Hand-over after the customer visit: small camera quadcopter

The customer makes small components for other brands and has its own lines and toolroom. It now wants a finished product under its own name: a ready-to-fly camera quadcopter for beginners, sold through hobby and toy shops. It plans 100,000 a year. This is a cheap product, so cost matters at every choice. The customer would rather run many of one part than a few of several.

What the buyer of the aircraft expects:
- It holds its place, height and heading by itself outdoors, using satellite positioning.
- It films forward in 720p onto a microSD card (15 x 11 x 1 mm) that comes out without tools. No live picture is asked for.
- It flies for 10 minutes on a charge, at an average draw of 22 W.
- At full throttle it lifts at least one and a half times its own weight.
- The radio link, at 2.4 GHz, reaches 200 m in the open.
- Lights show from below at dusk.

Limits:
- Ready to fly, no more than 180 g.
- No more than 330 mm square with the propellers turning, and 60 mm high.
- Dry weather only, on grass and paving.
- It should survive a 1 m fall onto a hard floor.

It must take the battery pack that the customer already buys: two lithium polymer cells, 7.4 V, 610 mAh, 15C, 62 x 30 x 12 mm, 35 g. The pack has a two-pole power plug and a balance plug on short leads, and is charged outside the aircraft. The owner changes it by hand. Service is by a micro-USB lead without opening the body.

Beginners break propellers. The owner must be able to change one with a small screwdriver, and must be able to see which one belongs where.

# The design

**What the brief fixes**

At the 180 g limit each rotor holds up 45 g in hover. One and a half times the weight asks for 68 g a rotor at full throttle. Ten minutes at 22 W takes 3.7 Wh, and the pack holds 7.4 V x 0.61 Ah = 4.5 Wh. Power in hover therefore decides the drive. A 1 m fall brings 0.18 kg x 9.81 x 1 m = 1.8 J, which asks far more of the body than 0.7 N of lift at each arm's end.

**1. Large, slow propellers through one gear stage**

The cheapest drive is a small brushed motor with the propeller on its shaft. Such a motor usually turns a propeller of about 60 mm. The ideal hover power is thrust x √(thrust / (2 x air density x disc area)), or 14 W for four of them at 180 g. That would need 65% efficiency from battery to air, and I expect about a third. With 135 mm propellers the ideal power is 6.3 W, or about 19 W from the pack. Brushless motors could turn these directly, but each needs a three-phase controller where a brushed one needs a single transistor. So I choose brushed motors and gears.

The motor is a coreless can of 8.5 x 20 mm. Nine teeth drive 48, at module 0.35:
- Needed: 6.7 mN m at 7,400 rpm, for an estimated 70 g of thrust.
- Given: 1.4 mN m x 48/9 x 0.9 = 6.7 mN m, at 1.1 A a motor. The motor is rated at 2 A.

**2. Rotors on a 160 mm square**

This leaves 25 mm between neighbouring discs, and no disc passes over the hull. The swept square is 160 + 135 = 295 mm. The rotors stand at the corners, with the nose between the front two.

**3. Body and arms in two shells**

Separate arms would put four joints where a fall bends hardest, and the motor leads would have to cross them. Instead, an upper and a lower ABS shell each include their half of all four arms. The parting is level, 18 mm above the ground, and the walls are 1.0 mm. The arms are channels that carry the leads under small hooks. Long creases are rounded by 0.5 mm so that a knock finds no notch there.

**4. One drive unit, used four times**

A single carrier of glass-filled PBT holds the motor and both bearings, so one part sets the 9.98 mm gear centre distance. Cutting this into the shells would spread it over two large ABS parts beside a warm motor.
- The shaft is 3 mm stainless steel in two 3 x 6 x 2.5 mm ball bearings, 17.8 mm apart between centres.
- At full thrust the teeth press with 6.7 mN m / 8.4 mm / cos 20° = 0.85 N. The lower bearing sees about 1 N from the side, besides the 0.7 N of lift.
- Lift goes from the shaft's head through the wheel's hub into the lower bearing, and from there into the carrier.
- The wheel is acetal and the pinion PA6, both pressed on knurls.

The four units differ only in the motor's direction, lead colours and plug.

**5. Propellers that the owner can change**

Each PA6 propeller slides over a flat on the shaft and is held by one M1.6 screw from above. The flat takes the torque. All the screws are right-handed, so a locking patch holds them on the clockwise rotors too. One or two pips at the blade roots match those on the arm. They are marks, not a key, so a careless owner can still fit the wrong hand. That propeller would push down and tip the aircraft over, so before release the two hands need different colours, matched on the arms, or a key.

**6. The pack between the recorder and the board**

A belly hatch would cut the floor where the recorder and its card slot belong, so the pack slides in from the tail on two rails. The main board lies above it. There is 1.3 mm for swelling, and two foam pads stop rattle. A slotted 0.3 mm PET partition runs under the length of the board, and a film covers the recorder. A hinged tail door latches by hand, and the micro-USB socket lies behind it.

**7. Supply and wiring**

Four motors at 2 A and the electronics take 8.5 A at most, for moments. The pack gives 15 x 0.61 = 9.15 A, the plug is rated at 15 A, and a fuse of 8 A guards both against a short circuit, though not against a small overload. There is no switch: pulling the plug stops everything. But a hand that reaches for it passes between the rear propellers, so before release the transmitter needs a stop key, and the motors must stay off after plugging in until they are started from there. Motors of opposite hands have two-way and three-way plugs, so neighbours can't be swapped.

**8. Sensors away from currents**

The compass sits in the nose, 73 mm from the power joints and about 80 mm from the nearest motor. The pack and the front motors' leads lie nearer, so its error at full throttle is to be tested. The GPS antenna lies under the canopy, above a copper foil. The radio antenna lies in the front left arm, clear of the pack and the board. The camera is fixed in the nose, and a squeezed foam pad holds it in its seat.

**Making**

- Injection moulding: both shells, eye trim, door, pod covers, carriers, gears and both propellers. At this volume the moulds pay. Vents and slits end on the core's face, so they need no slides. The upper shell is fed from inside, which leaves its outside clean.
- Cold heading from wire, then knurling, drilling, tapping, milling and grinding: propeller shafts.
- Stamping: radio shield.
- Die cutting: foams, partition and recorder film.
- Four-layer main board, with all parts on top, and four small lamp boards.
- Bought: motors, bearings, camera, recorder, memory card, GPS, compass, antenna, copper foil, silicone, pack, plugs and screws.

**Assembly and service**

1. Press the lower bearings into the carriers, the wheels onto the shafts and the pinions onto the motors.
2. Push in the motors. Press each shaft up through its lower bearing, with the mesh in plain view, then fit the upper bearing.
3. Screw the pod covers, with their lamps, to the lower shell. Fit the door, recorder, camera and compass.
4. Screw down the board, then the four drives. Lay and plug in the motor and lamp leads while the hull is open.
5. Lay in the trim and the antenna, plug in the GPS under the canopy, and close the shells with screws.
6. Fit the propellers, the card and the pack.

The owner reaches the propellers, card, pack and service socket without opening the shells.

**Check against the brief**

- Mass, 180 g: to be tested. The estimate is 155 g.
- Size, 330 mm square and 60 mm high: met, at 295 mm and 51.3 mm.
- Ten minutes at 22 W: this takes 81% of the pack's rated charge. Whether the low-battery cut-off, sag and ageing leave that much isn't shown. That and the flight draw are to be tested.
- Lift of 1.5 times the weight: 4 x 70 / 155 = 1.8 by estimate, to be tested.
- Radio, 200 m: to be tested. The radio has no amplifier. The transmitter and charger of a ready-to-fly set aren't in the model yet.
- Holding place, height and heading: the sensors are aboard. The firmware is separate work and to be tested.
- 720p onto a removable card: met by the bought camera and recorder. The lens must see less than 22° above its axis, or the propellers come into the picture.
- Lights from below: one lamp in each smoked cover. Brightness is to be tested.
- Fall of 1 m: to be tested. The arms' necks at the pods and the short ends of the canopy's steps are still sharp, and I expect cracks there first. Both must be rounded before the test.
- Dry weather: met. Belly and pods are open to the air, so rain must be avoided.
- Paving: to be tested with grit. The pods' vents, up to 6 mm long, lie under the gears, and need a mesh or narrower slots if grit gets in.
- Grass: to be tested. The belly clears the ground by only 4 mm, so long grass will touch it. Taller feet could use the 8.7 mm left in height.
- Card and propeller change: met, by an open slot in the belly and one screw.
- Pack and micro-USB: the bay is at least 0.9 mm larger than the pack each way, but opening the door by hand isn't shown. The latch's forces are to be tested, and the strain of its repeated 1.7 mm bend worked out.
- Seeing which propeller belongs where: the marks are there, but the pips are only 1 mm across. Whether beginners notice them is to be tested, and the colours or key that section 5 asks for are still to be added.
- Low cost: not costed. Repeated drives and covers, and brushed motors, serve it.

One more risk: the current limit that protects a blocked motor also depends on firmware. Such a motor draws about 7 A, which the 8 A fuse lets pass, so before release each motor needs a fast electronic cut-off that works without the firmware, tested on a blocked motor. The model still has the sharp necks and step ends, and it lacks the propellers' colours or key, the charger, the transmitter with its stop key, the lock that keeps the motors off after plugging in, and these cut-offs.

design.py (build123d, millimetres) builds the pieces and their assembly, and ends with product, the parts list, where each made piece names the folder of its shop programs. Its other words: bodies: what moves as one, the first standing still; joins: how the copies of a body hold; joints: a tree, each at 0 in the pose drawn; after: joints that move first; holds_by: the pair that keeps a setting, or hand, or load; lifted: off the floor for this move; stops: copies that meet at the end of a range; couples: gears, screws, belts and cables; cables: drawn only; order: each copy with the way it comes from, and how far; show: about six seconds of the product at work; in_place: wound, tied or threaded where it sits; limbs: a latch, tab or flap that bends as part of its piece; yearly: how many are made in a year; spec: the ratings, loads, sizes and flows of such a product; aside: pushed off its place meanwhile; drives: what moves each axis; tools: tool points with their payload; balances: it walks, flies, swims or balances; tolerances: datums, sizes and fits that matter, by piece. Part 1 of 3:

FILE: design.py
"""Geared GPS camera quadcopter. The nose points to -y, so the aircraft's left is +x."""

import math
from functools import cache

from build123d import *


# ---- Airframe
ROTOR_PITCH = 160
REACH = ROTOR_PITCH / math.sqrt(2)  # middle to propeller shaft
SEAM, BELLY, WALL = 18, 4, 1.0
NOSE_Y, TAIL_Y = -59.3, 46.3
LENS_Z, LENS_D, LENS_BARREL = 11, 9.6, 8.2
DRAFT, LEAD_IN = 1.0, 0.3
WALL_ROUND, ROOT_ROUND = 0.6, 0.3  # inside corners between walls, and at the roots of ribs
CREASE_ROUND = WALL / 2  # in the shells' creases and inside corners
SHUT_OFF = 3.5  # lean of the faces along which one half of a mould shuts on the other
ON_END = (Align.CENTER, Align.CENTER, Align.MIN)

# Canopy levels: y, half width at the edge, height of the edge, height of the crown, spread of the flank
HULL = [(-56, 15, 20.4, 22, 0.3), (-46, 16.4, 22.8, 26.2, 0.28), (-34, 17.6, 25.2, 29.2, 0.26), (-20, 18.7, 28, 32, 0.2), (0, 19.1, 30.4, 34.4, 0.19),
        (14, 18.9, 31.4, 35.4, 0.18), (30, 18, 31.8, 35.6, 0.16), (41, 16.8, 31.2, 34.6, 0.17), (49, 15.8, 30, 33.2, 0.19)]
DECK = [(NOSE_Y + 0.45, 5.9, 22.6, 22.9, 0.14), (-52, 6.4, 25.3, 25.7, 0.14), (-36, 8.7, 30.2, 31, 0.28), (-20, 10.6, 33.2, 34.4, 0.32), (3, 12.6, 35.6, 37.2, 0.32)]
SHOULDER = [(-9, 12, 36.4, 38, 0.3), (0, 12.6, 37.3, 39.2, 0.3), (14, 13.2, 38, 40, 0.3), (27, 13.4, 37.9, 40, 0.3), (37, 13.2, 36.6, 38.6, 0.3)]
SHOULDER_PLAN = [(4, -8.5), (17.5, 0.5), (17.5, 30), (13, 33.6), (4, 35)]
SPINE = [(-35.8, 2.9, 32, 32.1, 0.6), (-20, 5.6, 36.1, 36.3, 1.0), (-3.5, 8.2, 39.2, 39.6, 1.0), (10, 9.2, 40.3, 40.8, 0.4), (22, 9.5, 40.5, 41, 0.3),
         (31, 9.3, 40, 40.5, 0.3), (36, 8.4, 39.3, 39.7, 0.3), (40.3, 6.8, 38.2, 38.5, 0.3)]
SPINE_HALF = 11.7
ROOF_CORNERS = [(11, -43, 25), (12, 45, 31.5)]  # inside, where the roof meets a brow and the tail
GATE_Y, GATE_D, GATE_Z, GATE_DRILL = 0, 3.4, 38.9, 4  # the stub of the feed post under the roof, and the drill that cuts it down
HUMP = [(30, 8, 37.4, 37.8, 0.5), (40, 8.6, 36.4, 36.8, 0.5), (49, 8.6, 34.8, 35.1, 0.5)]
FIN_GAP = [(36.8, 42), (37.2, 37.5), (44, 36.6), (44, 42)]  # side profile of the notch between the two fins
FIN_GAP_HALF = 4.4
TAIL_CORNER = [(19, 18.9, 46.6), (34, 14.6, 44.9)]  # the bevel on each rear corner: height, and a point of its face
BROW = [(18.1, -37.4), (14, -42.1), (10.3, -46.7), (6, -54)]  # the canopy's edge behind each eye
SLIT = [(15, -37.8), (16, -37), (16.4, -31.4), (15.4, -31.8)]

# Lower hull, left half: the cheek's four points, then the side
SEAM_PLAN = [(5, -56.6), (8, -52), (12, -47.2), (18, -42), (19.5, -33), (20.7, -20), (21.4, 0), (21.3, 14), (20.2, 30), (18, 49)]
BELLY_PLAN = [(3, -47), (6.2, -43), (11.6, -35.8), (16.3, -31.6), (17, -24), (17.6, -14), (18.2, 0), (18.4, 12), (18.1, 26), (17.3, 49)]
BELLY_EDGE = 0.8
BARREL = [(NOSE_Y, 6.1, 5), (NOSE_Y + 0.5, 6.6, 4.5), (-52, 7.4, 4.4), (-41, 8.4, 4.3)]  # y, half width, underside
TAIL_CUT = [(37, 2), (37.1, 5.3), (45.6, 11), (TAIL_Y, SEAM + 0.3)]
GILL = [(8.5, -48.6), (9.5, -49), (13, -41.6), (14, -35.4), (12.9, -35.2), (11.7, -41.2)]
VENTS = [  # left half of the belly
    [(2, -25.6), (6.5, -29), (6.5, -25.4), (2, -22.4)],
    [(2, -20), (5.4, -21), (5.4, -19.4), (2, -17.6)],
    [(8.8, -29.4), (11, -29.4), (7.8, -13.2), (6.8, -14.2)],
    [(3.4, -15.6), (4.9, -15.6), (5.7, -3), (7.9, 5), (7, 6.4), (4, 0.6)],
    [(1.6, 5), (6.5, 8), (6.5, 9.4), (1.6, 6.6)],
    [(9.3, 4.8), (10.8, 4.8), (10.8, 8), (9.3, 8)]]
CARD_BAY, THUMB_DENT = (-21, -17.3, -4.6, 7.6), (17, 21, -7, 6)  # x0, x1, y0, y1
CARD_SHELF = [(-17.4, 5.3), (-15, 6.3), (-11.7, 6.3)]  # seen from ahead: it leads the card up to its holder
WAIST_TAB, TAB_H = (18.9, 20.1), 1.2  # locates the upper shell

# Arms, from the hull outward: side edge x, y; front edge x, y; rear edge x, y; keel half width and height; ridge height; fullness
ARM = [(16.5, -3, 14.5, 40.2, 14.5, 43.6, 10, 4.4, 28.2, 0.3), (21.8, 2.5, 19, 40.7, 19, 43, 8.2, 5.4, 27.6, 0.3), (26.3, 12, 23.5, 39.5, 23.5, 41.1, 5.2, 7.6, 26.8, 0.36),
       (31.7, 20, 27.5, 40, 27.5, 40.8, 3.7, 9.7, 26.1, 0.46), (37.9, 28, 32, 42.2, 32, 42.3, 2.7, 11.2, 25.4, 0.58), (45, 36, 37.8, 46.3, 37.8, 46.3, 2.1, 12.1, 25, 0.7),
       (53.2, 45.7, 45.7, 53.2, 45.7, 53.2, 1.8, 12.6, 24.9, 0.8), (61.5, 54.5, 54.5, 61.5, 54.5, 61.5, 1.8, 12.7, 25.3, 0.85), (67.6, 60.1, 60.1, 67.6, 60.1, 67.6, 1.9, 12.7, 26.6, 0.85),
       (70.9, 62.9, 62.9, 70.9, 62.9, 70.9, 2, 12.7, 27.3, 0.85)]
# Along an arm, from the middle of the aircraft
ROOT_SCREW_R, ROOT_WELL_D, ROOT_SEAT, ROOT_FACE = 35.5, 3.6, 14, 15.2
HOOK_R, HOOK_WINDOW, HOOK_Z = (52.5, 79), 2, 16.6  # the window's width under the hook; it widens toward the keel
SOCKET_R, SOCKET_Y, SOCKET_D, SOCKET_TOP = 64.3, 3.4, 2, 16.5
ARM_RIBS = [(46, None), (58, 4.7), (71, 3.9), (85, 3.7)]  # with the reach of the tabs that locate the upper shell
RIB = 1.0
ARM_MARK_R, RIDGE_Z = 70, 24.9  # one pip for a propeller A, two for a B

# Pods: x runs outward from the propeller shaft
POD_SIDE = [(13.5, 2.2), (10.4, 5.7), (3.6, 9.7), (-3, 10.9), (-10.4, 10.1), (-20.5, 6.2)]
POD_HEEL = -21.6
POD_BAND = [(SEAM - 0.9, -0.05), (23, 0.35), (29, 1.6)]  # height, inset
POD_CREASE = [(15, 23), (10, 25.3), (3, 26.6), (-23, 27.9)]
POD_CROWN = [(22, 1.1), (42, 3.35)]
POD_ROOM = [(SEAM - 1.4, 0.94), (21, 1.15), (23, 2.2), (42, 4.38)]
POD_SKIRT = [(SEAM + 0.9, -0.03), (12.5, 0.25), (5.5, 1.3)]
POD_RIM = [(15, 28.9), (-7.6, 30.2), (-8.6, 31.2), (-10.4, 40.8)]
HOOD_ROOT, HOOD_BOW = 1.6, 40  # radii of the hood's front edge
POD_EDGE = [(16, 6.4), (-2, 6.4), (-6.3, 10.8), (-8, 11.1), (-27, 12.1)]  # where the cover meets the lower shell
HOOD_TOP, DISH_Z = POD_RIM[-1][1], 27.6
POD_OPENING = [(4.4, 1.7), (1.9, 4.4), (-6.6, 5.7), (-8.1, 5.7)]
DISH_SCREWS = [(4.7, 4.2), (4.7, -4.2)]
HEEL_SCREW_X, HEEL_SEAT, HEEL_FACE = -22.6, 10.8, 14.2
TIP_SCREW_X, TIP_SEAT = 7.8, 5.2

# Pod cover: its underside from the tip inward, and the outline of its sole
COVER_UNDER = [(12.2, 5.7), (4.9, 0), (-3.1, 0), (-7.8, 8.6), (-22, 10)]
COVER_SOLE = [(9.5, 1.3), (7.4, 2.5), (2.8, 4.2), (-3, 5.2), (-9.5, 5.2), (-17, 3.6)]
COVER_WALL = 1.1
COVER_VENTS = [([(-6, 0.9), (-8.8, 0.9), (-8.4, 5), (-6.2, 4.2)], 10.1), ([(-10.4, 0.9), (-16.6, 0.9), (-16.6, 3.8), (-10.4, 5)], 10.9)]  # one side: outline, top
LAMP_Z, LAMP_SIZE, LAMP_PEG_Y, LAMP_PEG_D = 5.4, (-4, 4.4, -5.6, 5.6), 3.8, 1.2
LAMP_PADS = [(-2.4, -1.3), (-2.4, 1.3)]

# ---- Propeller
PROP_D = 135
# Blade: radius, trailing edge, leading edge, thickness
BLADE = [(2.4, -2.2, 2.2, 1.7), (4, -3, 3.4, 1.7), (6, -3.3, 4.2, 1.6), (8, -4, 4.7, 1.5), (10, -5.1, 5, 1.45), (12, -7, 5.3, 1.4), (14, -8.8, 5.5, 1.35), (16, -9.8, 5.7, 1.3),
         (19, -10.3, 5.9, 1.25), (22, -10, 6, 1.2), (26, -9.2, 6.1, 1.15), (30, -8.5, 6, 1.1), (35, -7.7, 5.7, 1.05), (40, -6.9, 5.3, 1.0), (45, -6.1, 4.9, 0.95), (50, -5.4, 4.4, 0.9),
         (55, -4.7, 3.8, 0.85), (60, -4.1, 3.2, 0.8), (63, -3.7, 2.6, 0.8), (65, -3.3, 1.9, 0.75), (66.5, -2.6, 1, 0.7), (PROP_D / 2, -1.5, -0.2, 0.7)]
BLADE_Z, BLADE_RISE, BLADE_LAND = 46.9, 0.2, 0.6
ROOT_ANGLE, TIP_ANGLE = 17, 11
ROOT_BOW, TIP_BOW = 0.008, 0.034  # fall of the section per mm squared of chord, a camber of about 7%
HUB_D, HUB_TOP, HUB_WEB, HUB_WELL_D = 7.2, 51.3, 1.4, 3.5
MARK_AT, MARK_D, MARK_RING, MARK_H = (7.6, 0.4), 5, 0.5, 0.25  # the ring at each blade's root
PIP_D, PIP_PITCH = 1, 1.8  # pips stand for the letters A and B

# ---- Drive: one spur stage, 48 / 9
MODULE, PINION_TEETH, WHEEL_TEETH, SHIFT, BACKLASH = 0.35, 9, 48, 0.5, 0.1
WHEEL_TIP, WHEEL_ROOT, PINION_TIP, PINION_ROOT = 1.05, 1.25, 0.8, 1.4  # in modules; the teeth stay in contact over 0.1 mm each way
MOTOR_X = -MODULE * (PINION_TEETH + WHEEL_TEETH) / 2
MOTOR_D, MOTOR_L, MOTOR_SHAFT_D, MOTOR_SHAFT_L, MOTOR_Z = 8.5, 20, 1, 5, 18.8
BEARING_BORE, BEARING_D, BEARING_W = 3, 6, 2.5  # MR63ZZ
PRESS, RIB_PRESS = 0.08, 0.09  # of steel in a moulded bore, and on crush ribs and flats
BORE_BAND = [-0.04, 0.04]  # of the bearings' seats and the gears' bores
SEAT_BORE = BEARING_D + 0.06  # clear of the ring, as the glass-filled carrier has weld lines through its seats
SEAT_RIBS, SEAT_RIB_R, SEAT_RIB_L, BEARING_PRESS = 6, 0.1, 1.6, 0.07  # crush ribs grip the ring, and end short of the seat's thin mouth
MOTOR_KNURL_D, PINION_BORE = 1.06, 0.98
PLATE_TOP, TUBE_D, COLLAR_D, COLLAR_Z, TUBE_TOP, SLEEVE_D, SLEEVE_TOP = 19.2, 6.8, 8.2, 35, 38.3, 10.4, 31
PLATE = [(11.9, 1.2), (6, 6.1), (-3, 6.9), (-16.4, 6.1), (-17.2, 5)]
PLATE_SCREWS, PLATE_PEG_X, PEG_D = [(-15.2, 4.3), (-15.2, -4.3)], 10.8, 1.3
WINDOW = (-1.3, 1.3, 22, 34)
HOOK_W, HOOK_BACK, BARB_Z = 2.6, 5.2, MOTOR_Z + MOTOR_L + 0.05  # the hooks' width at their barbs
CRUSH_R, CRUSH_L = 0.3, 9
SHAFT_D, SHAFT_FOOT, SHAFT_TOP, FLAT_Y = 2.99, 13.2, 45.9, 1.2
SEAT_D, SEAT_TOP = 3.005, SEAM + BEARING_W  # 3 m5, tight in the lower bearing
SHAFT_HEAD_D, SHAFT_HEAD_H, KNURL_D, KNURL_TOP, PROP_FLAT_FOOT = 4.4, 0.9, 3.08, 17.2, 41.5
END_PLAY, HUB_NOSE_D = 0.25, 4.1  # the hubs touch the inner rings only
PROP_SCREW_D, PROP_SCREW_L, PROP_THREAD, PROP_DRILLED = 1.6, 5, 4.3, 5
WHEEL_Z, WHEEL_W, SPOKES, PINION_W = 14.4, 2.2, 6, 3.8
GATE_LUGS, GATE_RING = 3, 3.2  # the wheel is fed through lugs beside its hub, clear of the shaft's head

# ---- Thread-forming screws: diameter, head, head height, pilot hole, clearance hole
SMALL, LARGE = (1.4, 2.7, 1.16, 1.1, 1.6), (1.7, 3.2, 1.41, 1.3, 1.9)
PILOT_DEPTH, FILLED_PILOT = 5.6, 1.25  # the second in the glass-filled carrier

# ---- Battery bay
BAY_FLOOR, BAY_FRONT, BAY_RAIL_X = 9.2, -32.2, 12.4
PACK = (30, 62, 12)  # 2S, 610 mAh
PACK_END, PACK_PLAY, PACK_SWELL = BAY_FRONT + 0.2 + PACK[1], 0.7, 1.3
RAIL_RAMP = [(30.5, BAY_FLOOR), (37, 5.4)]  # 30 degrees
VANES, VANE_TOP = [[(15.7, -20.5), (18.6, -10.5)], [(15.7, 21.5), (17.4, 33)]], 14  # they steer the pack's corners past the posts
BULKHEAD, GUSSET_Y = (2.4, 17), -42  # one half, beside the gap for the camera's cable

# ---- Battery door
DOOR_NOTCH = [(10.1, 14.9), (11.5, 38)]
HINGE_Y, HINGE_Z, HINGE_D, HINGE_HALF, HINGE_SLOT = 11.8, 6.45, 2.75, 6.9, 2.9
FORK_Y, FORK_BACK, FORK_END = 8.5, 15.7, 1.8
TONGUE_HALF, TONGUE_END, TONGUE_LOW, TONGUE_RIB = 4.6, 33, 4.6, 1.2
DOOR_SIDE = [(16.2, 6.2), (29, 6.2), (46.4, 12.6), (46.2, 30.8)]  # its outer face
DOOR_HALF, DOOR_WIDE_Y, DOOR_TOP, DOOR_OPEN, WING_HALF = 15.7, 38.4, 26.7, 95, 8.5
OVERTRAVEL = 0.9  # how far the door can rise past the click
DOOR_RIB_X, BUFFER_X, BUFFER_T, BUFFER_TOP, RAMP_TOP = 3.9, 9.6, 1.3, 14, (31.6, 18.7)
DOOR_RIB_KNEE, GUARD_Y = [(34.5, 15), (41.5, 15.8), (43.2, 18)], 47.2
LATCH_HALF, LATCH_ROOT, LATCH_TOP, LATCH_T, LATCH_GRIP, LATCH_BEND = 2.8, 14.2, 33.8, (2.1, 1.4), 1.7, 6.8  # thickness at root and top
USB_ROOM = (7.8, 29.6)  # half width and top of the way for a micro-USB plug
SILL_Y, SILL_Z, SILL_LEAN = 43.8, 31, 0.5  # its face leans with the barb's path, so the door shuts lightly
LATCH_RECESS = [(5.5, SILL_Y - LATCH_GRIP - 0.25), (8.5, SILL_Y - 0.2), (11, 50)]

# ---- Electronics
POSTS = [(x, y) for x in (17.4, -17.4) for y in (-21, 21)]
PARTITION, PARTITION_T, DIE_RADIUS = (-14.5, 14.5, -31.5, 35.5), 0.3, 1
WINDOWS = [(x, y) for y in (-16.5, -4.5, 7.5, 19.5) for x in (-6.3, 6.3)]
PARTITION_SLOTS, PACK_PADS = [(x - 4.5, x + 4.5, y - 4, y + 4) for x, y in WINDOWS], WINDOWS[:2]
BOARD_Z, BOARD_T, THIN_BOARD_T = BAY_FLOOR + PACK[2] + PACK_SWELL + PARTITION_T, 1.0, 0.8
BOARD_TOP = BOARD_Z + BOARD_T
BOARD_HALF, BOARD_FRONT, BOARD_REAR, EAR, EAR_FOOT = 15.5, -32, 36, 2.6, (17.4, 11.2)
SHIELD_AT, SHIELD_SIZE, SHIELD_T, SHIELD_GAP, SHIELD_CORNER = (0, -10), (15, 30, 2.8), 0.3, 4, 1.0
SIDE_FEET, END_FEET, FOOT_W, FOOT_H = (-6.5, 3.4, 12.6), (-5.2, 5.2), 1.6, 0.3  # the shield's feet, along its sides from their middles
FOAM_AT, FOAM_SIZE = (11.7, -2), (7, 10, 5)
MOTOR_SOCKET, LAMP_SOCKET = (14.1, 15), (12.9, 27.6)  # mirrored to each corner
POWER_PADS, POWER_LEAD_D, POTTING = [(7.5, 32.9), (12, 32.9)], 1.8, (4.4, 5.8, 2.8)  # AWG 20; the bead round each pad
POWER_LEAD_Z = BOARD_TOP + POWER_LEAD_D / 2 + 0.1
GPS_SOCKET, COMPASS_SOCKET, FLAT_SOCKET, COAX_SOCKET, USB_X = (-3.6, 9), (0, -28.7), (-10.9, -7.2), (7.2, -28.6), -2.2
RECORDER_Z, RECORDER_SIZE, RECORDER_SCREW, RECORDER_SEAT, RECORDER_NUT = 7.9, (-15, 13.4, -9.5, 14.9), (0, -3.6), 5.3, 6.3
RECORDER_TOP, RECORDER_SOCKET = RECORDER_Z + THIN_BOARD_T, (4.4, 2.7, 1)  # six poles at 0.5 mm pitch
CARD_Y, CARD_Z = 1.5, 6.35
CAMERA_Y, CAMERA_BLOCK, CAMERA_BLOCK_Y, CAMERA_BACK = NOSE_Y + 1.4, 8, -51.5, -45.7
CAMERA_SEAT_Y, CAMERA_PLAY, CAMERA_TOP = CAMERA_BLOCK_Y + 2.6, 0.15, LENS_Z + CAMERA_BLOCK / 2
PAD_AT, PAD_SIZE, PAD_SQUEEZE = (0, CAMERA_SEAT_Y - 0.1), (7, 4.6, 2), 0.65
NOSE_PEGS, NOSE_PEG_D, NOSE_PEG_L = [(x, CAMERA_SEAT_Y + RIB / 2) for x in (6, -6)], 1.5, 3.6
GPS_Y, GPS_Z, GPS_SCREW_PITCH, GPS_SHIELD_H = 16, 33.4, 22, 1.6
COMPASS_Y, COMPASS_Z, COMPASS_SIZE, COMPASS_PEG_X = -40, 13.5, (12, 7), 4.2
ANTENNA_R, ANTENNA_D, UPPER_RIB_Z = (52, 77), 3, 22.2  # along the front left arm
ANTENNA_Z = UPPER_RIB_Z - ANTENNA_D / 2 - 0.05
TRIM_PEGS, TRIM_T, EYE_TOP = [(7.5, -34.1), (-7.5, -34.1)], 1.1, 20.5
PLUG_AT, PLUG_TURN, PLUG_HALF, PLUG_PITCH = (3.1, 38.5, 18.6), (10, -15, 10), 7, 3  # both plugs lie behind the pack, as their leads let them
BALANCE_AT, BALANCE_TURN, BALANCE_SIZE, BALANCE_PITCH = (14.6, 34.6, 15.8), (0, 90, -90), (7.6, 9.8, 4), 2.5
PLUG_PLACE, BALANCE_PLACE = Location(PLUG_AT, PLUG_TURN), Location(BALANCE_AT, BALANCE_TURN)


# ---- Outlines and lofts
def inset(points, by):
    """An anticlockwise polygon with its sides moved inward, all alike or each by its own distance."""
    by = by if isinstance(by, list) else [by] * len(points)
    normals = [((a[1] - b[1]) / math.dist(a, b), (b[0] - a[0]) / math.dist(a, b)) for a, b in zip(points, points[1:] + points[:1])]
    moved = []
    for k, (x, y) in enumerate(points):
        (ax, ay), (bx, b_y), p, q = normals[k - 1], normals[k], by[k - 1], by[k]
        turn = ax * b_y - ay * bx
        moved.append((x + ax * p, y + ay * p) if abs(turn) < 1e-6 else (x + (p * b_y - q * ay) / turn, y + (ax * q - bx * p) / turn))
    return moved


def anticlockwise(points):
    return list(points) if sum(a[0] * b[1] - a[1] * b[0] for a, b in zip(points, [*points[1:], points[0]])) > 0 else list(points)[::-1]


def both_sides(half):
    """A whole outline from its right half, given from front to rear."""
    return [*half, *[(-x, y) for x, y in half[::-1]]]


def oblong(x0, x1, y0, y1):
    return [(x0, y0), (x1, y0), (x1, y1), (x0, y1)]


def contour(points, z, runs):
    """A level outline; runs says how many steps each line or spline takes."""
    ring, edges, k = [Vector(x, y, z) for x, y in [*points, points[0]]], [], 0
    for run in runs:
        edges.append(Edge.make_line(ring[k], ring[k + 1]) if run == 1 else Edge.make_spline(ring[k:k + run + 1]))
        k += run
    return Wire(edges)


def block(points, z0, z1, draft=DRAFT, runs=None):
    """A prism that has this outline at z0 and narrows toward z1 by the draft."""
    points = anticlockwise(points)
    ends = ((points, z0), (inset(points, abs(z1 - z0) * math.tan(math.radians(draft))), z1))
    return Solid.make_loft([contour(p, z, runs or [1] * len(points)) for p, z in ends], ruled=True)


def post(x, y, d, z0, z1, draft=0.6):
    """A round boss or core pin, d across at its free end z0, that widens toward its root z1."""
    root = d / 2 + abs(z1 - z0) * math.tan(math.radians(draft))
    plane = Plane((x, y, z0), x_dir=(0.6, 0.8, 0), z_dir=(0, 0, z1 - z0))
    return Solid.make_cone(d / 2, root, abs(z1 - z0), plane) if draft else Solid.make_cylinder(d / 2, abs(z1 - z0), plane)


def pilot(x, y, screw, floor, mouth):
    """The drafted hole that a thread-forming screw cuts into."""
    return post(x, y, screw[3] - 0.1, floor, mouth, 0.7)


def peg(x, y, d, tip, root):
    """A straight pin with a lead-in at its tip."""
    neck = tip + math.copysign(LEAD_IN, root - tip)
    return post(x, y, d - 2 * LEAD_IN, tip, neck, 45) + post(x, y, d, neck, root, 0)


def bore(x, y, d, floor, mouth):
    """The core pin of a straight hole with a lead-in at its mouth."""
    out = math.copysign(1, mouth - floor)
    neck = mouth - out * LEAD_IN
    return post(x, y, d, floor, neck, 0) + post(x, y, d, neck, mouth + out * 0.1, 35)


def across(profile, half, axis="y"):
    """A side profile drawn through, half to each side along x or y."""
    corners = [(a, -half, z) if axis == "y" else (-half, a, z) for a, z in profile]
    return Solid.extrude(Face(Wire.make_polygon(corners)), (0, 2 * half, 0) if axis == "y" else (2 * half, 0, 0))


def even(rows, count):
    """Rows at even steps, on curves through the given ones that never overshoot them."""
    steps = [math.dist(a[:2], b[:2]) for a, b in zip(rows, rows[1:])]
    rates = [[(v - u) / h for u, v in zip(a, b)] for a, b, h in zip(rows, rows[1:], steps)]
    slopes = [rates[0], *([2 * p * q / (p + q) if p * q > 0 else 0 for p, q in zip(a, b)] for a, b in zip(rates, rates[1:])), rates[-1]]
    out = []
    for i in range(count):
        s, k = i * sum(steps) / (count - 1), 0
        while k < len(steps) - 1 and s > steps[k]:
            s, k = s - steps[k], k + 1
        t, h = s / steps[k], steps[k]
        out.append([(1 + 2 * t) * (1 - t) ** 2 * a + t * (1 - t) ** 2 * h * p + t * t * (3 - 2 * t) * b + t * t * (t - 1) * h * q
                    for a, b, p, q in zip(rows[k], rows[k + 1], slopes[k], slopes[k + 1])])
    return out


def level(rows, depth, wall=0.0, edge=0.7, lean=0.1):
    """One level of the canopy: flanks, rounded edges and a crowned roof, with leaning ends. With wall: the room under it."""
    rows, wires = even([(rows[0][0] + wall, *rows[0][1:]), *rows[1:-1], (rows[-1][0] - wall, *rows[-1][1:])], 9), []
    for k, (y, half, high, crown, spread) in enumerate(rows):
        low = high - depth - 1.5 * wall
        foot = half + spread * (high - low)
        frame = inset([(foot, low), (half, high), (0, 2 * crown - high), (-half, high), (-foot, low)], [1.04 * wall] * 4 + [0])
        tilt = lean * (1 - 2 * k / (len(rows) - 1))
        a, b, c, d, e = (Vector(x, y + tilt * (z - high), z) for x, z in frame)
        r = edge * (0.5 if wall else 1)
        b0, b1, d1, d0 = (p + (q - p).normalized() * r for p, q in ((b, a), (b, c), (d, c), (d, e)))
        wires.append(Wire([Edge.make_line(a, b0), Edge.make_bezier(b0, b, b1), Edge.make_bezier(b1, c, d1), Edge.make_bezier(d1, d, d0), Edge.make_line(d0, e), Edge.make_line(e, a)]))
    return Solid.make_loft(wires)


@cache
def arm(side, front, wall=0.0):
    """The upper (1) or lower (-1) half of an arm on the +x side, through sections that fan out from the hull. With wall: its channel."""
    rows = even([(*r[:2], *(r[2:4] if front else r[4:6]), *r[6:]) for r in ARM], 16)
    way, wires = -1 if front else 1, []
    if side > 0:  # the channel runs on through the pod's wall
        rows[-1] = [*(v + 1.1 * wall for v in rows[-1][:4]), *rows[-1][4:]]
    for k, (ax, ay, bx, by, keel, keel_z, ridge_z, full) in enumerate(rows):
        a, b = Vector(ax, way * ay), Vector(bx, way * by)
        half, over = (b - a).length / 2, (b - a).normalized()
        before, after = rows[max(k - 1, 0)], rows[min(k + 1, len(rows) - 1)]
        skew = [1 / max(abs(Vector(after[i] - before[i], way * (after[i + 1] - before[i + 1])).normalized().cross(over).Z), 0.6) for i in (2, 0)]
        flat, high = (keel, SEAM - keel_z) if side < 0 else (0.9, ridge_z - SEAM)
        fulls = (full if side < 0 else 0.45 + full / 2, full)
        knees = [((half + flat) / 2 + f * (half - flat) / 2, high * (1 + f) / 2) for f in fulls]
        frame = [(half, -0.3), knees[0], (flat, high), (-flat, high), (-knees[1][0], knees[1][1]), (-half, -0.3)]
        if wall:
            gaps = [wall * math.hypot(q[0] - p[0], s * (q[1] - p[1])) / math.dist(p, q) for p, q, s in zip(frame, frame[1:], [skew[0]] * 2 + [1] + [skew[1]] * 2)]
            frame = inset(frame, [1.03 * g for g in gaps] + [-0.2])
        p = [(a + b) / 2 + over * s + Vector(0, 0, SEAM + side * h) for s, h in frame]
        wires.append(Wire([Edge.make_bezier(*p[:3]), Edge.make_line(p[2], p[3]), Edge.make_bezier(*p[3:]), Edge.make_line(p[5], p[0])]))
    return Solid.make_loft(wires)


def pod_contour(z, by, heel=1.0):
    """The pod's outline moved in by this much; its heel, toward the arm, moves heel times as far."""
    ring = [*POD_SIDE, (POD_HEEL, 0), *[(x, -y) for x, y in POD_SIDE[::-1]]]
    return contour(inset(ring, [by] * 5 + [by * heel] * 2 + [by] * 6), z, [5, 2, 5, 1])


def pod(levels, heel=1.0, ruled=False):
    return Solid.make_loft([pod_contour(z, by, heel) for z, by in levels], ruled=ruled or len(levels) == 2)


ARM_ANGLES = (-45, -135, 135, 45)  # front left, front right, rear right, rear left
PODS = [Rot(0, 0, a) * Pos(REACH, 0, 0) for a in ARM_ANGLES]


def four(*shapes):
    return [place * shape for place in PODS for shape in shapes]


def pair(*shapes):
    return [s for shape in shapes for s in (shape, shape.mirror(Plane.YZ))]


def eye_pocket(wall=0.0):
    """What is taken off the canopy's front corners, where the eyes lie."""
    ring = both_sides([(BROW[0][0], -62), *BROW])
    return block(inset(ring, -wall), SEAM - 2, 34, -8, [1, 3, 1, 3, 1, 1])


def hull_contour(z, by, wall=0.0):
    """The lower hull's outline at this height, moved in by this much."""
    f = (z - BELLY) / (SEAM - BELLY)
    half = [(a[0] + f * (b[0] - a[0]), a[1] + f * (b[1] - a[1])) for a, b in zip(BELLY_PLAN, SEAM_PLAN)]
    gaps = [by + 1.25 * wall] * 3 + [by + 1.04 * wall] * 6
    return contour(inset(both_sides(half), [*gaps, -wall, *gaps[::-1], by + 1.25 * wall]), z, [3, 6, 1, 6, 3, 1])


def lower_hull(wall=0.0):
    steps = [(BELLY + wall, 0.4), (BELLY + wall + 0.5, 0)] if wall else [(BELLY, 0)]
    return Solid.make_loft([hull_contour(z, by, wall) for z, by in [*steps, (SEAM + 1 + 0.6 * wall, 0)]], ruled=True)


def belly_bevel():
    """What is taken off the belly's edge."""
    top = BELLY + WALL
    return slab(-30, 30, NOSE_Y, 60, BELLY - 1, top) - Solid.make_loft([hull_contour(z, BELLY_EDGE + BELLY - z) for z in (BELLY, top)], ruled=True)


def round_creases(form, longer=0):
    """Rounds the creases that the last feature left in a shell, so that a knock finds no notch."""
    fillet([edge for edge in form.edges(Select.NEW) if edge.length > longer], CREASE_ROUND)


def barrel(wall=0.0):
    """The round underside of the nose."""
    wires = []
    for y, half, low in [(BARREL[0][0] + wall, *BARREL[1][1:]), *BARREL[2:]] if wall else BARREL:
        half, low, top = half - wall, low + wall, SEAM + 1.2 + wall
        a, b, c, d, e = (Vector(x, y + 0.02 * (SEAM - z), z) for x, z in ((half + 0.03, top), (half - 0.12, LENS_Z), (0, low), (0.12 - half, LENS_Z), (-half - 0.03, top)))
        knees = [Vector(p.X * 0.98, c.Y, c.Z) for p in (b, d)]
        quarters = [Edge.make_bezier(p, k, q, weights=[1, 0.72, 1]) for p, k, q in ((b, knees[0], c), (c, knees[1], d))]
        wires.append(Wire([Edge.make_line(a, b), *quarters, Edge.make_line(d, e), Edge.make_line(e, a)]))
    return Solid.make_loft(wires, ruled=True)


@cache
def upper_form(wall=0.0):
    """The upper shell as one solid; with wall, the room inside it."""
    with BuildPart() as motor_pod:
        if wall:
            add(pod(POD_ROOM, heel=1.2, ruled=True))
            step, lean = POD_RIM[1][0] + 0.4, (HOOD_TOP - DISH_Z) * math.tan(math.radians(SHUT_OFF))
            add(across([(16, DISH_Z - wall), (step, DISH_Z - wall), (step - lean, HOOD_TOP - wall), (-30, HOOD_TOP - wall), (-30, 45), (16, 45)], 15), mode=Mode.SUBTRACT)
            ceilings = [edge for z in (DISH_Z, HOOD_TOP) for edge in motor_pod.edges().filter_by(Plane.XY).filter_by_position(Axis.Z, z - wall - 0.1, z - wall + 0.1)]
            fillet([edge for edge in ceilings if not step - lean - 0.1 < edge.center().X < step + 0.1], wall / 2)
        else:
            add(pod(POD_BAND, heel=1.2))
            add(across([*POD_CREASE, (-23, 32), (15, 32)], 15), mode=Mode.SUBTRACT)
            add(pod(POD_CROWN, heel=1.25))
            with BuildSketch(Plane.XZ):
                with BuildLine():
                    Polyline(POD_RIM[-1], (-30, HOOD_TOP), (-30, 45), (15, 45), *POD_RIM[:2])
                    RadiusArc(*POD_RIM[1:3], HOOD_ROOT)
                    RadiusArc(*POD_RIM[2:], -HOOD_BOW)
                make_face()
            extrude(amount=15, both=True, mode=Mode.SUBTRACT)
            add(pod([(DISH_Z, 3.1), (33, 2.9)]) & block(oblong(POD_RIM[1][0] + 1.45, 20, -15, 15), DISH_Z - 1, 34, -3), mode=Mode.SUBTRACT)
    with BuildPart() as form:
        add(level(HULL, 15.5, wall, edge=1.6, lean=0))
        add(pair(arm(1, True, wall), arm(1, False, wall)))
        if not wall:
            round_creases(form)
        add(eye_pocket(wall), mode=Mode.SUBTRACT)
        shoulders = level(SHOULDER, 7, wall, lean=0) & block(inset(both_sides(SHOULDER_PLAN), wall * 1.05), 28, 42, 9)
        spine = level(SPINE, 5.8, wall, edge=0.5, lean=0.3) & block(oblong(wall - SPINE_HALF, SPINE_HALF - wall, -45, 45), 20, 42, 0.6)
        for tier in (level(DECK, 8.5, wall) + shoulders, spine):
            add(tier)
            if not wall:
                round_creases(form, longer=30)
        add(level(HUMP, 5, wall, lean=0))
        add(across([(TAIL_Y - wall + 0.4, SEAM - 9), (TAIL_Y - wall - 1.1, 42), (60, 42), (60, SEAM - 9)], 25, "x"), mode=Mode.SUBTRACT)
        corners = [[(x + s - 1.5 * wall, y - s) for s in (-4, 4)] + [(x + 4, y + 4)] for _, x, y in TAIL_CORNER]
        add(pair(Solid.make_loft([contour(corner, z, [1, 1, 1]) for corner, (z, _, _) in zip(corners, TAIL_CORNER)], ruled=True)), mode=Mode.SUBTRACT)
        add(four(motor_pod.part))
        split(bisect_by=Plane.XY.offset(SEAM - 0.1 * bool(wall)), keep=Keep.TOP)
    return form.part


def under_edge(drop=0.0):
    """All that lies below the line where pod and cover meet."""
    return across([*[(x, z - drop) for x, z in POD_EDGE], (POD_EDGE[-1][0], -2), (POD_EDGE[0][0], -2)], 15)


@cache
def lower_form(wall=0.0):
    """The lower shell as one solid; with wall, the room inside it."""
    motor_pod = pod([(z + 0.5 * wall * (z - 12.5) / 7, by + wall) for z, by in POD_SKIRT]) - under_edge(wall / 2)
    with BuildPart() as form:
        add(lower_hull(wall))
        add(pair(arm(-1, True, wall), arm(-1, False, wall)))
        if not wall:
            round_creases(form)
            add(belly_bevel(), mode=Mode.SUBTRACT)
        add(barrel(wall))
        add(four(motor_pod))
        if not wall:
            add(four(post(HEEL_SCREW_X, 0, 4.6, 11, 13.5, 3) - under_edge()))
            add(across([*TAIL_CUT, (TAIL_Y + 0.5, 25), (60, 25), (60, 2)], 25, "x"), mode=Mode.SUBTRACT)
        split(bisect_by=Plane.XY.offset(SEAM + 0.1 * bool(wall)), keep=Keep.BOTTOM)
    return form.part


# ---- Propeller
def blade_height(r, y):
    """The middle surface of both blades of the anticlockwise propeller; they lie along x."""
    f = abs(r) / (PROP_D / 2)
    slope = math.tan(math.radians(ROOT_ANGLE + (TIP_ANGLE - ROOT_ANGLE) * f ** 0.8)) * math.tanh(r / 3)
    return BLADE_Z + BLADE_RISE * f + y * slope - (ROOT_BOW + (TIP_BOW - ROOT_BOW) * f) * y * y


def blade():
    wires = []
    for r, back, front, thick in BLADE:
        chord = [(back + (front - back) * t, BLADE_LAND + (thick - BLADE_LAND) * f) for t, f in ((0, 0), (0.2, 0.5), (0.45, 0.9), (0.7, 1), (0.88, 0.72), (1, 0))]
        top, under = ([Vector(r, y, blade_height(r, y) + side * t / 2) for y, t in chord] for side in (1, -1))
        wires.append(Wire([Edge.make_spline(top), Edge.make_line(top[-1], under[-1]), Edge.make_spline(under[::-1]), Edge.make_line(under[0], top[0])]))
    return Solid.make_loft(wires)


def d_bore(d, mouth, floor, flat_y, flat_from):
    """A bore for the shaft, with a lead-in at its mouth and a ramp up to the flat on its +y side."""
    with BuildPart() as hole:
        add(bore(0, 0, d, floor, mouth))
        add(across([(d / 2, flat_from), (flat_y, flat_from + 2 * LEAD_IN), (flat_y, floor), (d / 2, floor)], d, "x"), mode=Mode.SUBTRACT)
    return hole.part


def pip_places(count):
    return [PIP_PITCH * (k - (count - 1) / 2) for k in range(count)]


def root_mark(pips):
    """A low ring round the pips that tell the propeller's hand; it lies in the blade's upper face."""
    r, y = MARK_AT
    top = Plane((r, y, blade_height(r, y) + BLADE[3][3] / 2), x_dir=(1, 0, 0), z_dir=(0, blade_height(r, y - 0.5) - blade_height(r, y + 0.5), 1))
    rise = lambda x, d: Solid.make_cone(d / 2 + 0.25, d / 2, 0.6 + MARK_H, Plane((x, 0, -0.6)))
    ring = rise(0, MARK_D) - Solid.make_cone(MARK_D / 2 - MARK_RING - 0.25, MARK_D / 2 - MARK_RING, 0.6 + MARK_H, Plane((0, 0, -0.6)))
    return [top.location * shape for shape in (ring, *[rise(x, PIP_D) for x in pip_places(pips)])]


def anticlockwise_propeller(pips):
    r, seat, foot = HUB_D / 2, SHAFT_TOP + HUB_WEB, TUBE_TOP + END_PLAY
    with BuildPart() as propeller:
        with BuildSketch(Plane.XZ):
            with BuildLine():
                Polyline((HUB_WELL_D / 2 + 0.07, HUB_TOP), (HUB_WELL_D / 2, seat), (0.9, seat), (0.9, SHAFT_TOP), (0, SHAFT_TOP), (0, foot), (HUB_NOSE_D / 2, foot), (2.7, foot + 0.35))
                ThreePointArc((2.7, foot + 0.35), (3.33, 42), (r, 45.2))
                Line((r, 45.2), (r, 48))
                ThreePointArc((r, 48), (3.3, 49.8), (2.5, HUB_TOP))
                Line((2.5, HUB_TOP), (HUB_WELL_D / 2 + 0.07, HUB_TOP))
            make_face()
        revolve(axis=Axis.Z)
        one = blade().fuse(*root_mark(pips))
        add([one, one.rotate(Axis.Z, 180)])
        add(d_bore(SHAFT_D + 0.03, foot, SHAFT_TOP, FLAT_Y + 0.02, PROP_FLAT_FOOT + 0.1), mode=Mode.SUBTRACT)
    return propeller.part


def make_propeller_a():
    """Turns anticlockwise, seen from above."""
    return anticlockwise_propeller(pips=1)


def make_propeller_b():
    """Turns clockwise."""
    with BuildPart() as propeller:
        add(anticlockwise_propeller(pips=2))
        mirror(about=Plane.YZ, mode=Mode.REPLACE)
    return propeller.part


# ---- Drive, in a pod's own coordinates
def gear_face(teeth, shift, tip, depth, first):
    """Involute teeth at 20 degrees; the first one points this many degrees from +x."""
    pressure, pitch = math.radians(20), MODULE * teeth / 2
    base, root, outer = pitch * math.cos(pressure), pitch + MODULE * (shift - depth), pitch + MODULE * (shift + tip)
    involute = lambda r: math.tan(a := math.acos(min(base / r, 1))) - a
    half = lambda r: (MODULE * (math.pi / 2 + 2 * shift * math.tan(pressure)) - BACKLASH / 2) / (2 * pitch) + involute(pitch) - involute(r)
    polar = lambda r, a: Vector(r * math.cos(a), r * math.sin(a))
    start, edges, step = max(base, root), [], 2 * math.pi / teeth
    radii = (start, start + 0.4 * (outer - start), outer)
    for k in range(teeth):
        mid = math.radians(first) + k * step
        up, down = ([polar(r, mid + way * half(r)) for r in radii] for way in (-1, 1))
        gap = [down[0], *([polar(root, mid + half(start)), polar(root, mid + step - half(start))] if root < base else []), polar(start, mid + step - half(start))]
        edges += [Edge.make_three_point_arc(*up), Edge.make_line(up[-1], down[-1]), Edge.make_three_point_arc(*down[::-1]), *[Edge.make_line(a, b) for a, b in zip(gap, gap[1:])]]
    return Face(Wire(edges))


def make_wheel():
    rim, tips, top = MODULE * (WHEEL_TEETH / 2 - SHIFT - WHEEL_ROOT) - 1, MODULE * (WHEEL_TEETH / 2 - SHIFT + WHEEL_TIP), WHEEL_Z + WHEEL_W
    with BuildPart() as wheel:
        extrude(gear_face(WHEEL_TEETH, -SHIFT, WHEEL_TIP, WHEEL_ROOT, 180 / WHEEL_TEETH).moved(Pos(0, 0, WHEEL_Z)), amount=WHEEL_W, dir=(0, 0, 1))
        with BuildSketch(Plane.XZ):  # the teeth's ends are bevelled, to slide into mesh
            Polygon((tips - 2 * LEAD_IN, top), (tips + 2 * LEAD_IN, top - 2 * LEAD_IN), (tips + 2 * LEAD_IN, top), align=None)
        revolve(axis=Axis.Z, mode=Mode.SUBTRACT)
        with Locations((0, 0, WHEEL_Z)):
            Cylinder(rim, WHEEL_W, align=ON_END, mode=Mode.SUBTRACT)
        with BuildSketch(Plane.XY.offset(WHEEL_Z)):
            with PolarLocations(rim / 2 + 1, SPOKES):
                Rectangle(rim - 1.4, 1.1)
        extrude(amount=1.4)
        with BuildSketch(Plane.XZ):
            Polygon((0, SHAFT_FOOT), (2.55, SHAFT_FOOT), (2.7, WHEEL_Z), (2.65, SEAM - 0.5), (HUB_NOSE_D / 2, SEAM), (0, SEAM), align=None)
        revolve(axis=Axis.Z)
        with PolarLocations(GATE_RING, GATE_LUGS):
            add(bar(-1.2, 0.5, -0.5, 0.5, SHAFT_FOOT, WHEEL_Z, DRAFT))
        add(bore(0, 0, KNURL_D - PRESS, SEAM, SHAFT_FOOT), mode=Mode.SUBTRACT)
    return wheel.part


def make_pinion():
    foot, tips = MOTOR_Z - MOTOR_SHAFT_L, MODULE * (PINION_TEETH / 2 + SHIFT + PINION_TIP)
    with BuildPart() as pinion:
        extrude(gear_face(PINION_TEETH, SHIFT, PINION_TIP, PINION_ROOT, 0).moved(Pos(0, 0, foot)), amount=PINION_W, dir=(0, 0, 1))
        with BuildSketch(Plane.XZ):  # the teeth's ends are bevelled, to slide into mesh
            Polygon((tips - 2 * LEAD_IN, foot), (tips + LEAD_IN, foot), (tips + LEAD_IN, foot + 3 * LEAD_IN), align=None)
        revolve(axis=Axis.Z, mode=Mode.SUBTRACT)
        add(bore(0, 0, PINION_BORE, foot, foot + PINION_W), mode=Mode.SUBTRACT)
    return pinion.part


def shaft_head():
    """The head's half section, from the axis to the shank."""
    r, under, c = SHAFT_HEAD_D / 2, SHAFT_FOOT - SHAFT_HEAD_H, LEAD_IN
    return [(0, under), (r - c, under), (r, under + c), (r, SHAFT_FOOT), (KNURL_D / 2, SHAFT_FOOT)]


def make_propeller_shaft():
    """The knurl takes the wheel's torque; the head carries the lift into the wheel's hub. The tight seat holds it in with the propeller off."""
    # The knurl is drawn smooth, at its crests
    with BuildPart() as shaft:
        with BuildSketch(Plane.XZ):
            Polygon(*shaft_head(), (KNURL_D / 2, KNURL_TOP), (SEAT_D / 2, KNURL_TOP + LEAD_IN), (SEAT_D / 2, SEAT_TOP), (SHAFT_D / 2, SEAT_TOP + LEAD_IN),
                    (SHAFT_D / 2, SHAFT_TOP - LEAD_IN), (SHAFT_D / 2 - LEAD_IN, SHAFT_TOP), (0, SHAFT_TOP), align=None)
        revolve(axis=Axis.Z)
        with Locations((0, FLAT_Y, PROP_FLAT_FOOT)):
            Box(SHAFT_D, 1, SHAFT_TOP - PROP_FLAT_FOOT, align=(Align.CENTER, Align.MIN, Align.MIN), mode=Mode.SUBTRACT)
        with Locations((0, 0, SHAFT_TOP)):
            Hole(PROP_SCREW_D / 2, PROP_THREAD)  # M1.6
            Hole(1.25 / 2, PROP_DRILLED)
    return shaft.part


def tube_core():
    """The room in the bearing tube, from the lower seat up to the shoulder of the upper one."""
    return post(0, 0, SEAT_BORE, SEAM + BEARING_W, SEAM - 0.5, 0) + post(0, 0, 4.85, TUBE_TOP - BEARING_W, SEAM)


def hook_wedge(reach, top, foot, margin=0.0):
    """A wedge across the motor's seat, as wide as the tapered hooks and this margin."""
    side = [(HOOK_W / 2 + margin + (BARB_Z - z) * math.tan(math.radians(SHUT_OFF)), z) for z in (SEAM - 1, BARB_Z + 1)]
    return (across(both_sides(side), MOTOR_D) & bar(-MOTOR_D, MOTOR_D, -reach, reach, top, foot)).moved(Pos(MOTOR_X, 0, 0))


def hook_core():
    """The slot across the motor's seat, up to the hooks' barbs."""
    return hook_wedge(MOTOR_D / 2 + 0.11, BARB_Z, SEAM - 0.5)

def make_carrier():
    """Glass-filled PBT: it neither swells nor grows away from the warm motor and the bearings."""
    dish = DISH_Z - WALL
    with BuildPart() as carrier:
        add(block([*PLATE, *[(x, -y) for x, y in PLATE[::-1]]], SEAM, PLATE_TOP))
        with BuildSketch(Plane.XZ):  # bearing tube, necked under its collar
            Polygon((0, SEAM), (COLLAR_D / 2 + 0.1, SEAM), (COLLAR_D / 2, dish), (TUBE_D / 2, dish + 0.8), (TUBE_D / 2, COLLAR_Z - 0.1), (COLLAR_D / 2, COLLAR_Z),
                    (COLLAR_D / 2 - 0.04, TUBE_TOP - 0.3), (COLLAR_D / 2 - 0.3, TUBE_TOP), (0, TUBE_TOP), align=None)
        revolve(axis=Axis.Z)
        add(post(MOTOR_X, 0, SLEEVE_D, SLEEVE_TOP, SEAM + 0.5))
        add(bar(MOTOR_X / 2 - 1.6, MOTOR_X / 2 + 2, -1.9, 1.9, dish, SEAM + 0.5))
        for x, y in DISH_SCREWS:
            add([post(x, y, 2.9, dish, SEAM + 0.5), block([(0.4 * x - 0.7, 0.4 * y + math.copysign(0.8, y)), (0.4 * x + 0.7, 0.4 * y - math.copysign(0.8, y)),
                                                           (x + 0.7, y - math.copysign(0.8, y)), (x - 0.7, y + math.copysign(0.8, y))], dish, SEAM + 0.5, -0.6)])
        add(hook_wedge(HOOK_BACK, BARB_Z + 0.75, SEAM + 0.5))
        add(hook_wedge(HOOK_BACK + 0.2, SLEEVE_TOP, SEAM + 0.5, margin=0.8))  # keeps the sleeve whole round the hooks' slot
        add(peg(PLATE_PEG_X, 0, PEG_D, SEAM - 2, SEAM))
        # The motor stands on two ledges; four crush ribs centre it and take its torque.
        add(post(MOTOR_X, 0, MOTOR_D + 0.02, MOTOR_Z, SLEEVE_TOP + 0.5, 0.65), mode=Mode.SUBTRACT)
        with Locations((MOTOR_X, 0, MOTOR_Z)), PolarLocations((MOTOR_D - RIB_PRESS) / 2 + CRUSH_R, 4, 45):
            Cylinder(CRUSH_R, CRUSH_L, align=ON_END)
            with Locations((0, 0, CRUSH_L)):
                Cone(CRUSH_R, 0.05, 1, align=ON_END)
        add(hook_core(), mode=Mode.SUBTRACT)
        barb = MOTOR_D / 2 - 0.35
        add(across(both_sides([(barb, BARB_Z - 1), (barb, BARB_Z + 0.25), (MOTOR_D / 2 + 0.18, BARB_Z + 0.8)]), 3, "x").moved(Pos(MOTOR_X, 0, 0)), mode=Mode.SUBTRACT)
        add(bar(MOTOR_X - 6, MOTOR_X - 3, -1.2, 1.2, MOTOR_Z + 4, SLEEVE_TOP + 1), mode=Mode.SUBTRACT)  # way for the leads
        add([tube_core(), post(0, 0, SEAT_BORE, TUBE_TOP - BEARING_W, TUBE_TOP, 0)], mode=Mode.SUBTRACT)
        shoulders = [Pos(0, 0, SEAM + BEARING_W) * Rot(180, 0, 0), Pos(0, 0, TUBE_TOP - BEARING_W)]
        with Locations(*shoulders), PolarLocations((BEARING_D - BEARING_PRESS) / 2 + SEAT_RIB_R, SEAT_RIBS, 180 / SEAT_RIBS):  # between the weld lines
            Cylinder(SEAT_RIB_R, SEAT_RIB_L, align=ON_END)
            with Locations((0, 0, SEAT_RIB_L)):
                Cone(SEAT_RIB_R, 0.02, LEAD_IN, align=ON_END)
        for z, way in ((SEAM, 1), (TUBE_TOP, -1)):
            add(post(0, 0, BEARING_D - 0.3, z + way * 0.45, z - way * 0.05, 37), mode=Mode.SUBTRACT)
        add(across(oblong(*WINDOW), 4.4), mode=Mode.SUBTRACT)
        add([post(x, y, FILLED_PILOT - 0.1, dish - 4.7, dish, 0.7) for x, y in DISH_SCREWS], mode=Mode.SUBTRACT)
        add([post(x, y, SMALL[4], SEAM, PLATE_TOP, 0) for x, y in PLATE_SCREWS], mode=Mode.SUBTRACT)
    return carrier.part


# ---- Shells: each is its skin, less its hollow, with what stands proud of the seam
def at_radius(r):
    """From the middle of the aircraft to a pod's own x."""
    return r - REACH


def bar(x0, x1, y0, y1, free, root, draft=0.6):
    """A rib or core blade that has this outline at its free end and widens toward its root."""
    return block(oblong(x0, x1, y0, y1), free, root, -draft)


def cross_rib(r, y0, y1, free, root):
    return bar(at_radius(r) - RIB / 2, at_radius(r) + RIB / 2, y0, y1, free, root)


def keyhole():
    """The opening in a pod's dish, for the bearing tube and the motor."""
    return block([*POD_OPENING, *[(x, -y) for x, y in POD_OPENING[::-1]]], DISH_Z - WALL - 0.3, DISH_Z + 5, -0.6)


def latch_recess(free, wall=0.0, front=0.0):
    """The bay in the tail's top edge where a nail reaches the latch; with wall, the plastic round it."""
    return block(inset(both_sides(LATCH_RECESS), -wall), free, 42, -DRAFT) & slab(-20, 20, front, 60, 0, 50)


def latch_bay():
    """The recess above the sill, and the room for the latch behind the sill's face."""
    sill = [(SILL_Y + SILL_LEAN + 0.15, SEAM - 1), (SILL_Y + SILL_LEAN, USB_ROOM[1]), (SILL_Y, SILL_Z), (SILL_Y, 45), (60, 45), (60, SEAM - 1)]
    return [latch_recess(SILL_Z), latch_recess(SEAM - 1, -0.3) & across(sill, 20, "x")]


@cache
def upper_skin():
    with BuildPart() as skin:
        add(upper_form())
        add(across(FIN_GAP, FIN_GAP_HALF, "x"), mode=Mode.SUBTRACT)
        add(latch_bay(), mode=Mode.SUBTRACT)
        add([place * post(at_radius(ARM_MARK_R) + x, 0, PIP_D, RIDGE_Z + 0.35, RIDGE_Z - 0.4, 10) for place, pips in zip(PODS, (1, 2, 1, 2)) for x in pip_places(pips)])
        add(pair(block(SLIT, 22, 32, -0.6)), mode=Mode.SUBTRACT)
        add(four(keyhole(), *[post(x, y, SMALL[4], DISH_Z - WALL - 0.3, DISH_Z + 0.5, 0) for x, y in DISH_SCREWS]), mode=Mode.SUBTRACT)
    return skin.part


def upper_bosses():
    """Screw bosses that reach down into the lower shell: x, outside diameter, free end, screw."""
    return [(at_radius(ROOT_SCREW_R), 3.5, ROOT_FACE, LARGE), (HEEL_SCREW_X, 2.9, HEEL_FACE, SMALL)]


def camera_clamp(root):
    """A cross of ribs that squeezes the camera's pad."""
    foot, (_, y) = CAMERA_TOP + PAD_SIZE[2] - PAD_SQUEEZE, PAD_AT
    return bar(-3, 3, CAMERA_SEAT_Y, CAMERA_SEAT_Y + RIB, foot, root) + bar(-RIB / 2, RIB / 2, y - 2, y + 2, foot, root)


def drill_point(d):
    return d / 2 / math.tan(math.radians(59))


def gate_stub():
    point = Solid.make_cone(GATE_DRILL / 2, 0, drill_point(GATE_DRILL), Plane((0, GATE_Y, GATE_Z - drill_point(GATE_DRILL))))
    return post(0, GATE_Y, GATE_D, GATE_Z - drill_point(GATE_DRILL), 42, 0) - point


GPS_SCREWS = [(0, GPS_Y + way * GPS_SCREW_PITCH / 2) for way in (-1, 1)]


@cache
def upper_hollow():
    with BuildPart() as hollow:
        add(upper_form(WALL))
        fillet([hollow.edges().sort_by_distance((way * x, y, z))[0] for x, y, z in ROOF_CORNERS for way in (1, -1)], CREASE_ROUND)
        add(four(*[post(x, 0, d, z, 29) for x, d, z, _ in upper_bosses()], *[cross_rib(r, -12, 12, UPPER_RIB_Z, 29) for r, _ in ARM_RIBS]), mode=Mode.SUBTRACT)
        add([camera_clamp(30), gate_stub(), *[post(x, y, 3, GPS_Z, 42) for x, y in GPS_SCREWS]], mode=Mode.SUBTRACT)
        add([bar(-9, 9, CAMERA_SEAT_Y - 0.05, CAMERA_SEAT_Y + RIB + 0.05, SEAM + 1, 30), *[post(x, y, NOSE_PEG_D, SEAM - 0.5, 30) for x, y in NOSE_PEGS]], mode=Mode.SUBTRACT)
        add([latch_recess(SILL_Z - WALL, WALL), latch_recess(DOOR_TOP, 0.8, SILL_Y - WALL)], mode=Mode.SUBTRACT)
        add(bar(-5.4, 5.4, FIN_GAP[0][0] - WALL, 43, FIN_GAP[2][1] - 0.9, 42), mode=Mode.SUBTRACT)
        add(four(*[pilot(x, 0, screw, z + PILOT_DEPTH, SEAM - 0.1) for x, _, z, screw in upper_bosses()]))
        add([pilot(x, y, SMALL, GPS_Z + 4.8, GPS_Z - 0.5) for x, y in GPS_SCREWS])
        add(door_opening())
        add(block(oblong(-USB_ROOM[0] - 0.2, USB_ROOM[0] + 0.2, 40, 50), SEAM - 0.1, USB_ROOM[1]))
        add(pair(block(oblong(12.3, 15.6, -44, -37), SEAM - 0.1, SEAM + TRIM_T)))  # over the trim's links
    return hollow.part


@cache
def upper_proud():
    bosses = [post(x, 0, d, z, SEAM) - pilot(x, 0, screw, z + PILOT_DEPTH, z - 1) for x, d, z, screw in upper_bosses()]
    return [*four(*bosses), camera_clamp(SEAM), *[peg(x, y, NOSE_PEG_D, SEAM - NOSE_PEG_L, SEAM) for x, y in NOSE_PEGS]]


def make_upper_shell():
    with BuildPart() as shell:
        add(upper_skin())
        add(upper_hollow(), mode=Mode.SUBTRACT)
        add(upper_proud())
    return shell.part


def lens_hole():
    return Solid.make_cylinder(LENS_D / 2, 2.6, Plane((0, NOSE_Y - 1, LENS_Z), z_dir=(0, 1, 0)))


def door_stop_y():
    """The edge of the belly that the open door's tongue meets."""
    swing = math.radians(DOOR_OPEN)
    return HINGE_Y - (HINGE_Z - TONGUE_LOW - (HINGE_Z - BELLY) * math.cos(swing)) / math.sin(swing) - 0.02


def card_shelf(wall=0.0):
    """The ramp and shelf under the memory card; with wall, the dent beneath them."""
    (x0, z0), (x1, z1), (x2, _) = CARD_SHELF
    y0, y1 = (CARD_BAY[2], CARD_BAY[3]) if wall else (CARD_BAY[2] - WALL, FORK_Y + 0.5)
    profile = [(x0 - wall, z0 - 1.5 * wall), (x1 + 0.3 * wall, z1 - wall), (x2 - 1.2 * wall, z1 - wall), (x2 - wall + 0.1, BELLY - wall), (x0 - wall - 0.1, BELLY - wall)]
    return across(profile, (y1 - y0) / 2).moved(Pos(0, (y0 + y1) / 2, 0))


def hook_windows():
    """The windows in an arm's keel, up to the underside of its cable hooks."""
    half = HOOK_WINDOW / 2
    return [bar(at_radius(r) - half, at_radius(r) + half, -half, half, HOOK_Z, 9, SHUT_OFF) for r in HOOK_R]


@cache
def lower_skin():
    with BuildPart() as skin:
        add(lower_form())
        add(pair(*[block(vent, BELLY + WALL + 0.3, BELLY - 1, -1) for vent in VENTS], block(GILL, SEAM - 0.5, BELLY - 1, -0.5)), mode=Mode.SUBTRACT)
        notch = [(TONGUE_HALF + 0.25, door_stop_y()), (TONGUE_HALF + 0.25, DOOR_NOTCH[0][1]), *DOOR_NOTCH]
        add(block(both_sides(notch), BELLY + WALL + 0.3, BELLY - 1, 0), mode=Mode.SUBTRACT)
        add([bar(*CARD_BAY, RECORDER_Z, BELLY - 1, 1), card_shelf(WALL), bar(*THUMB_DENT, BELLY + 1.8, BELLY - 1, 20)], mode=Mode.SUBTRACT)
        add(post(*RECORDER_SCREW, 3.5, RECORDER_SEAT, BELLY - 1, 2), mode=Mode.SUBTRACT)
        add(post(*RECORDER_SCREW, 1.8, RECORDER_NUT + 0.3, BELLY, 0), mode=Mode.SUBTRACT)
        root = at_radius(ROOT_SCREW_R)
        add(four(post(root, 0, ROOT_WELL_D, ROOT_SEAT, BELLY) + post(root, 0, LARGE[4], ROOT_FACE + 0.3, ROOT_SEAT - 1, 0),
                 post(HEEL_SCREW_X, 0, SMALL[4], HEEL_FACE + 0.3, 10, 0), *hook_windows(),
                 *[post(at_radius(SOCKET_R), y, SOCKET_D, SOCKET_TOP, 10) for y in (SOCKET_Y, -SOCKET_Y)]), mode=Mode.SUBTRACT)
    return skin.part


def cradle(x0, x1, y, top, x, z, d):
    """A rib across the body with a round seat that is open above."""
    seat = Solid.make_cylinder(d / 2, 3, Plane((x, y - 1, z), z_dir=(0, 1, 0)))
    return bar(x0, x1, y, y + RIB, top, BELLY) - seat


def board_post(x, y, root):
    return post(x, y, 3.5, BOARD_Z, root, 0.8)


def battery_bay():
    """One side: the rails that the pack slides on, its vanes, and the gusseted wall ahead of it. The rails' ends keep the recorder from turning."""
    rail = lambda y0, y1: bar(BAY_RAIL_X, BAY_RAIL_X + RIB, y0, y1, BAY_FLOOR, BELLY)
    (top_y, top), (foot_y, foot) = RAIL_RAMP
    ramp = across([(0, top), (top_y, top), (foot_y, foot), (foot_y + 0.2, BELLY), (0, BELLY)], 20, "x")
    vanes = [block([*vane, *[(x + RIB, y) for x, y in vane[::-1]]], VANE_TOP, BELLY, -0.6) for vane in VANES]
    x, y = TRIM_PEGS[0]
    wall = [bar(*BULKHEAD, BAY_FRONT - RIB, BAY_FRONT, SEAM + 0.5, BELLY), bar(x - RIB / 2, x + RIB / 2, GUSSET_Y, y, COMPASS_Z, BELLY)]
    return [rail(BAY_FRONT - RIB / 2, RECORDER_SIZE[2] - 0.2), rail(RECORDER_SIZE[3] + 0.2, foot_y + 1) & ramp, *vanes, *wall]
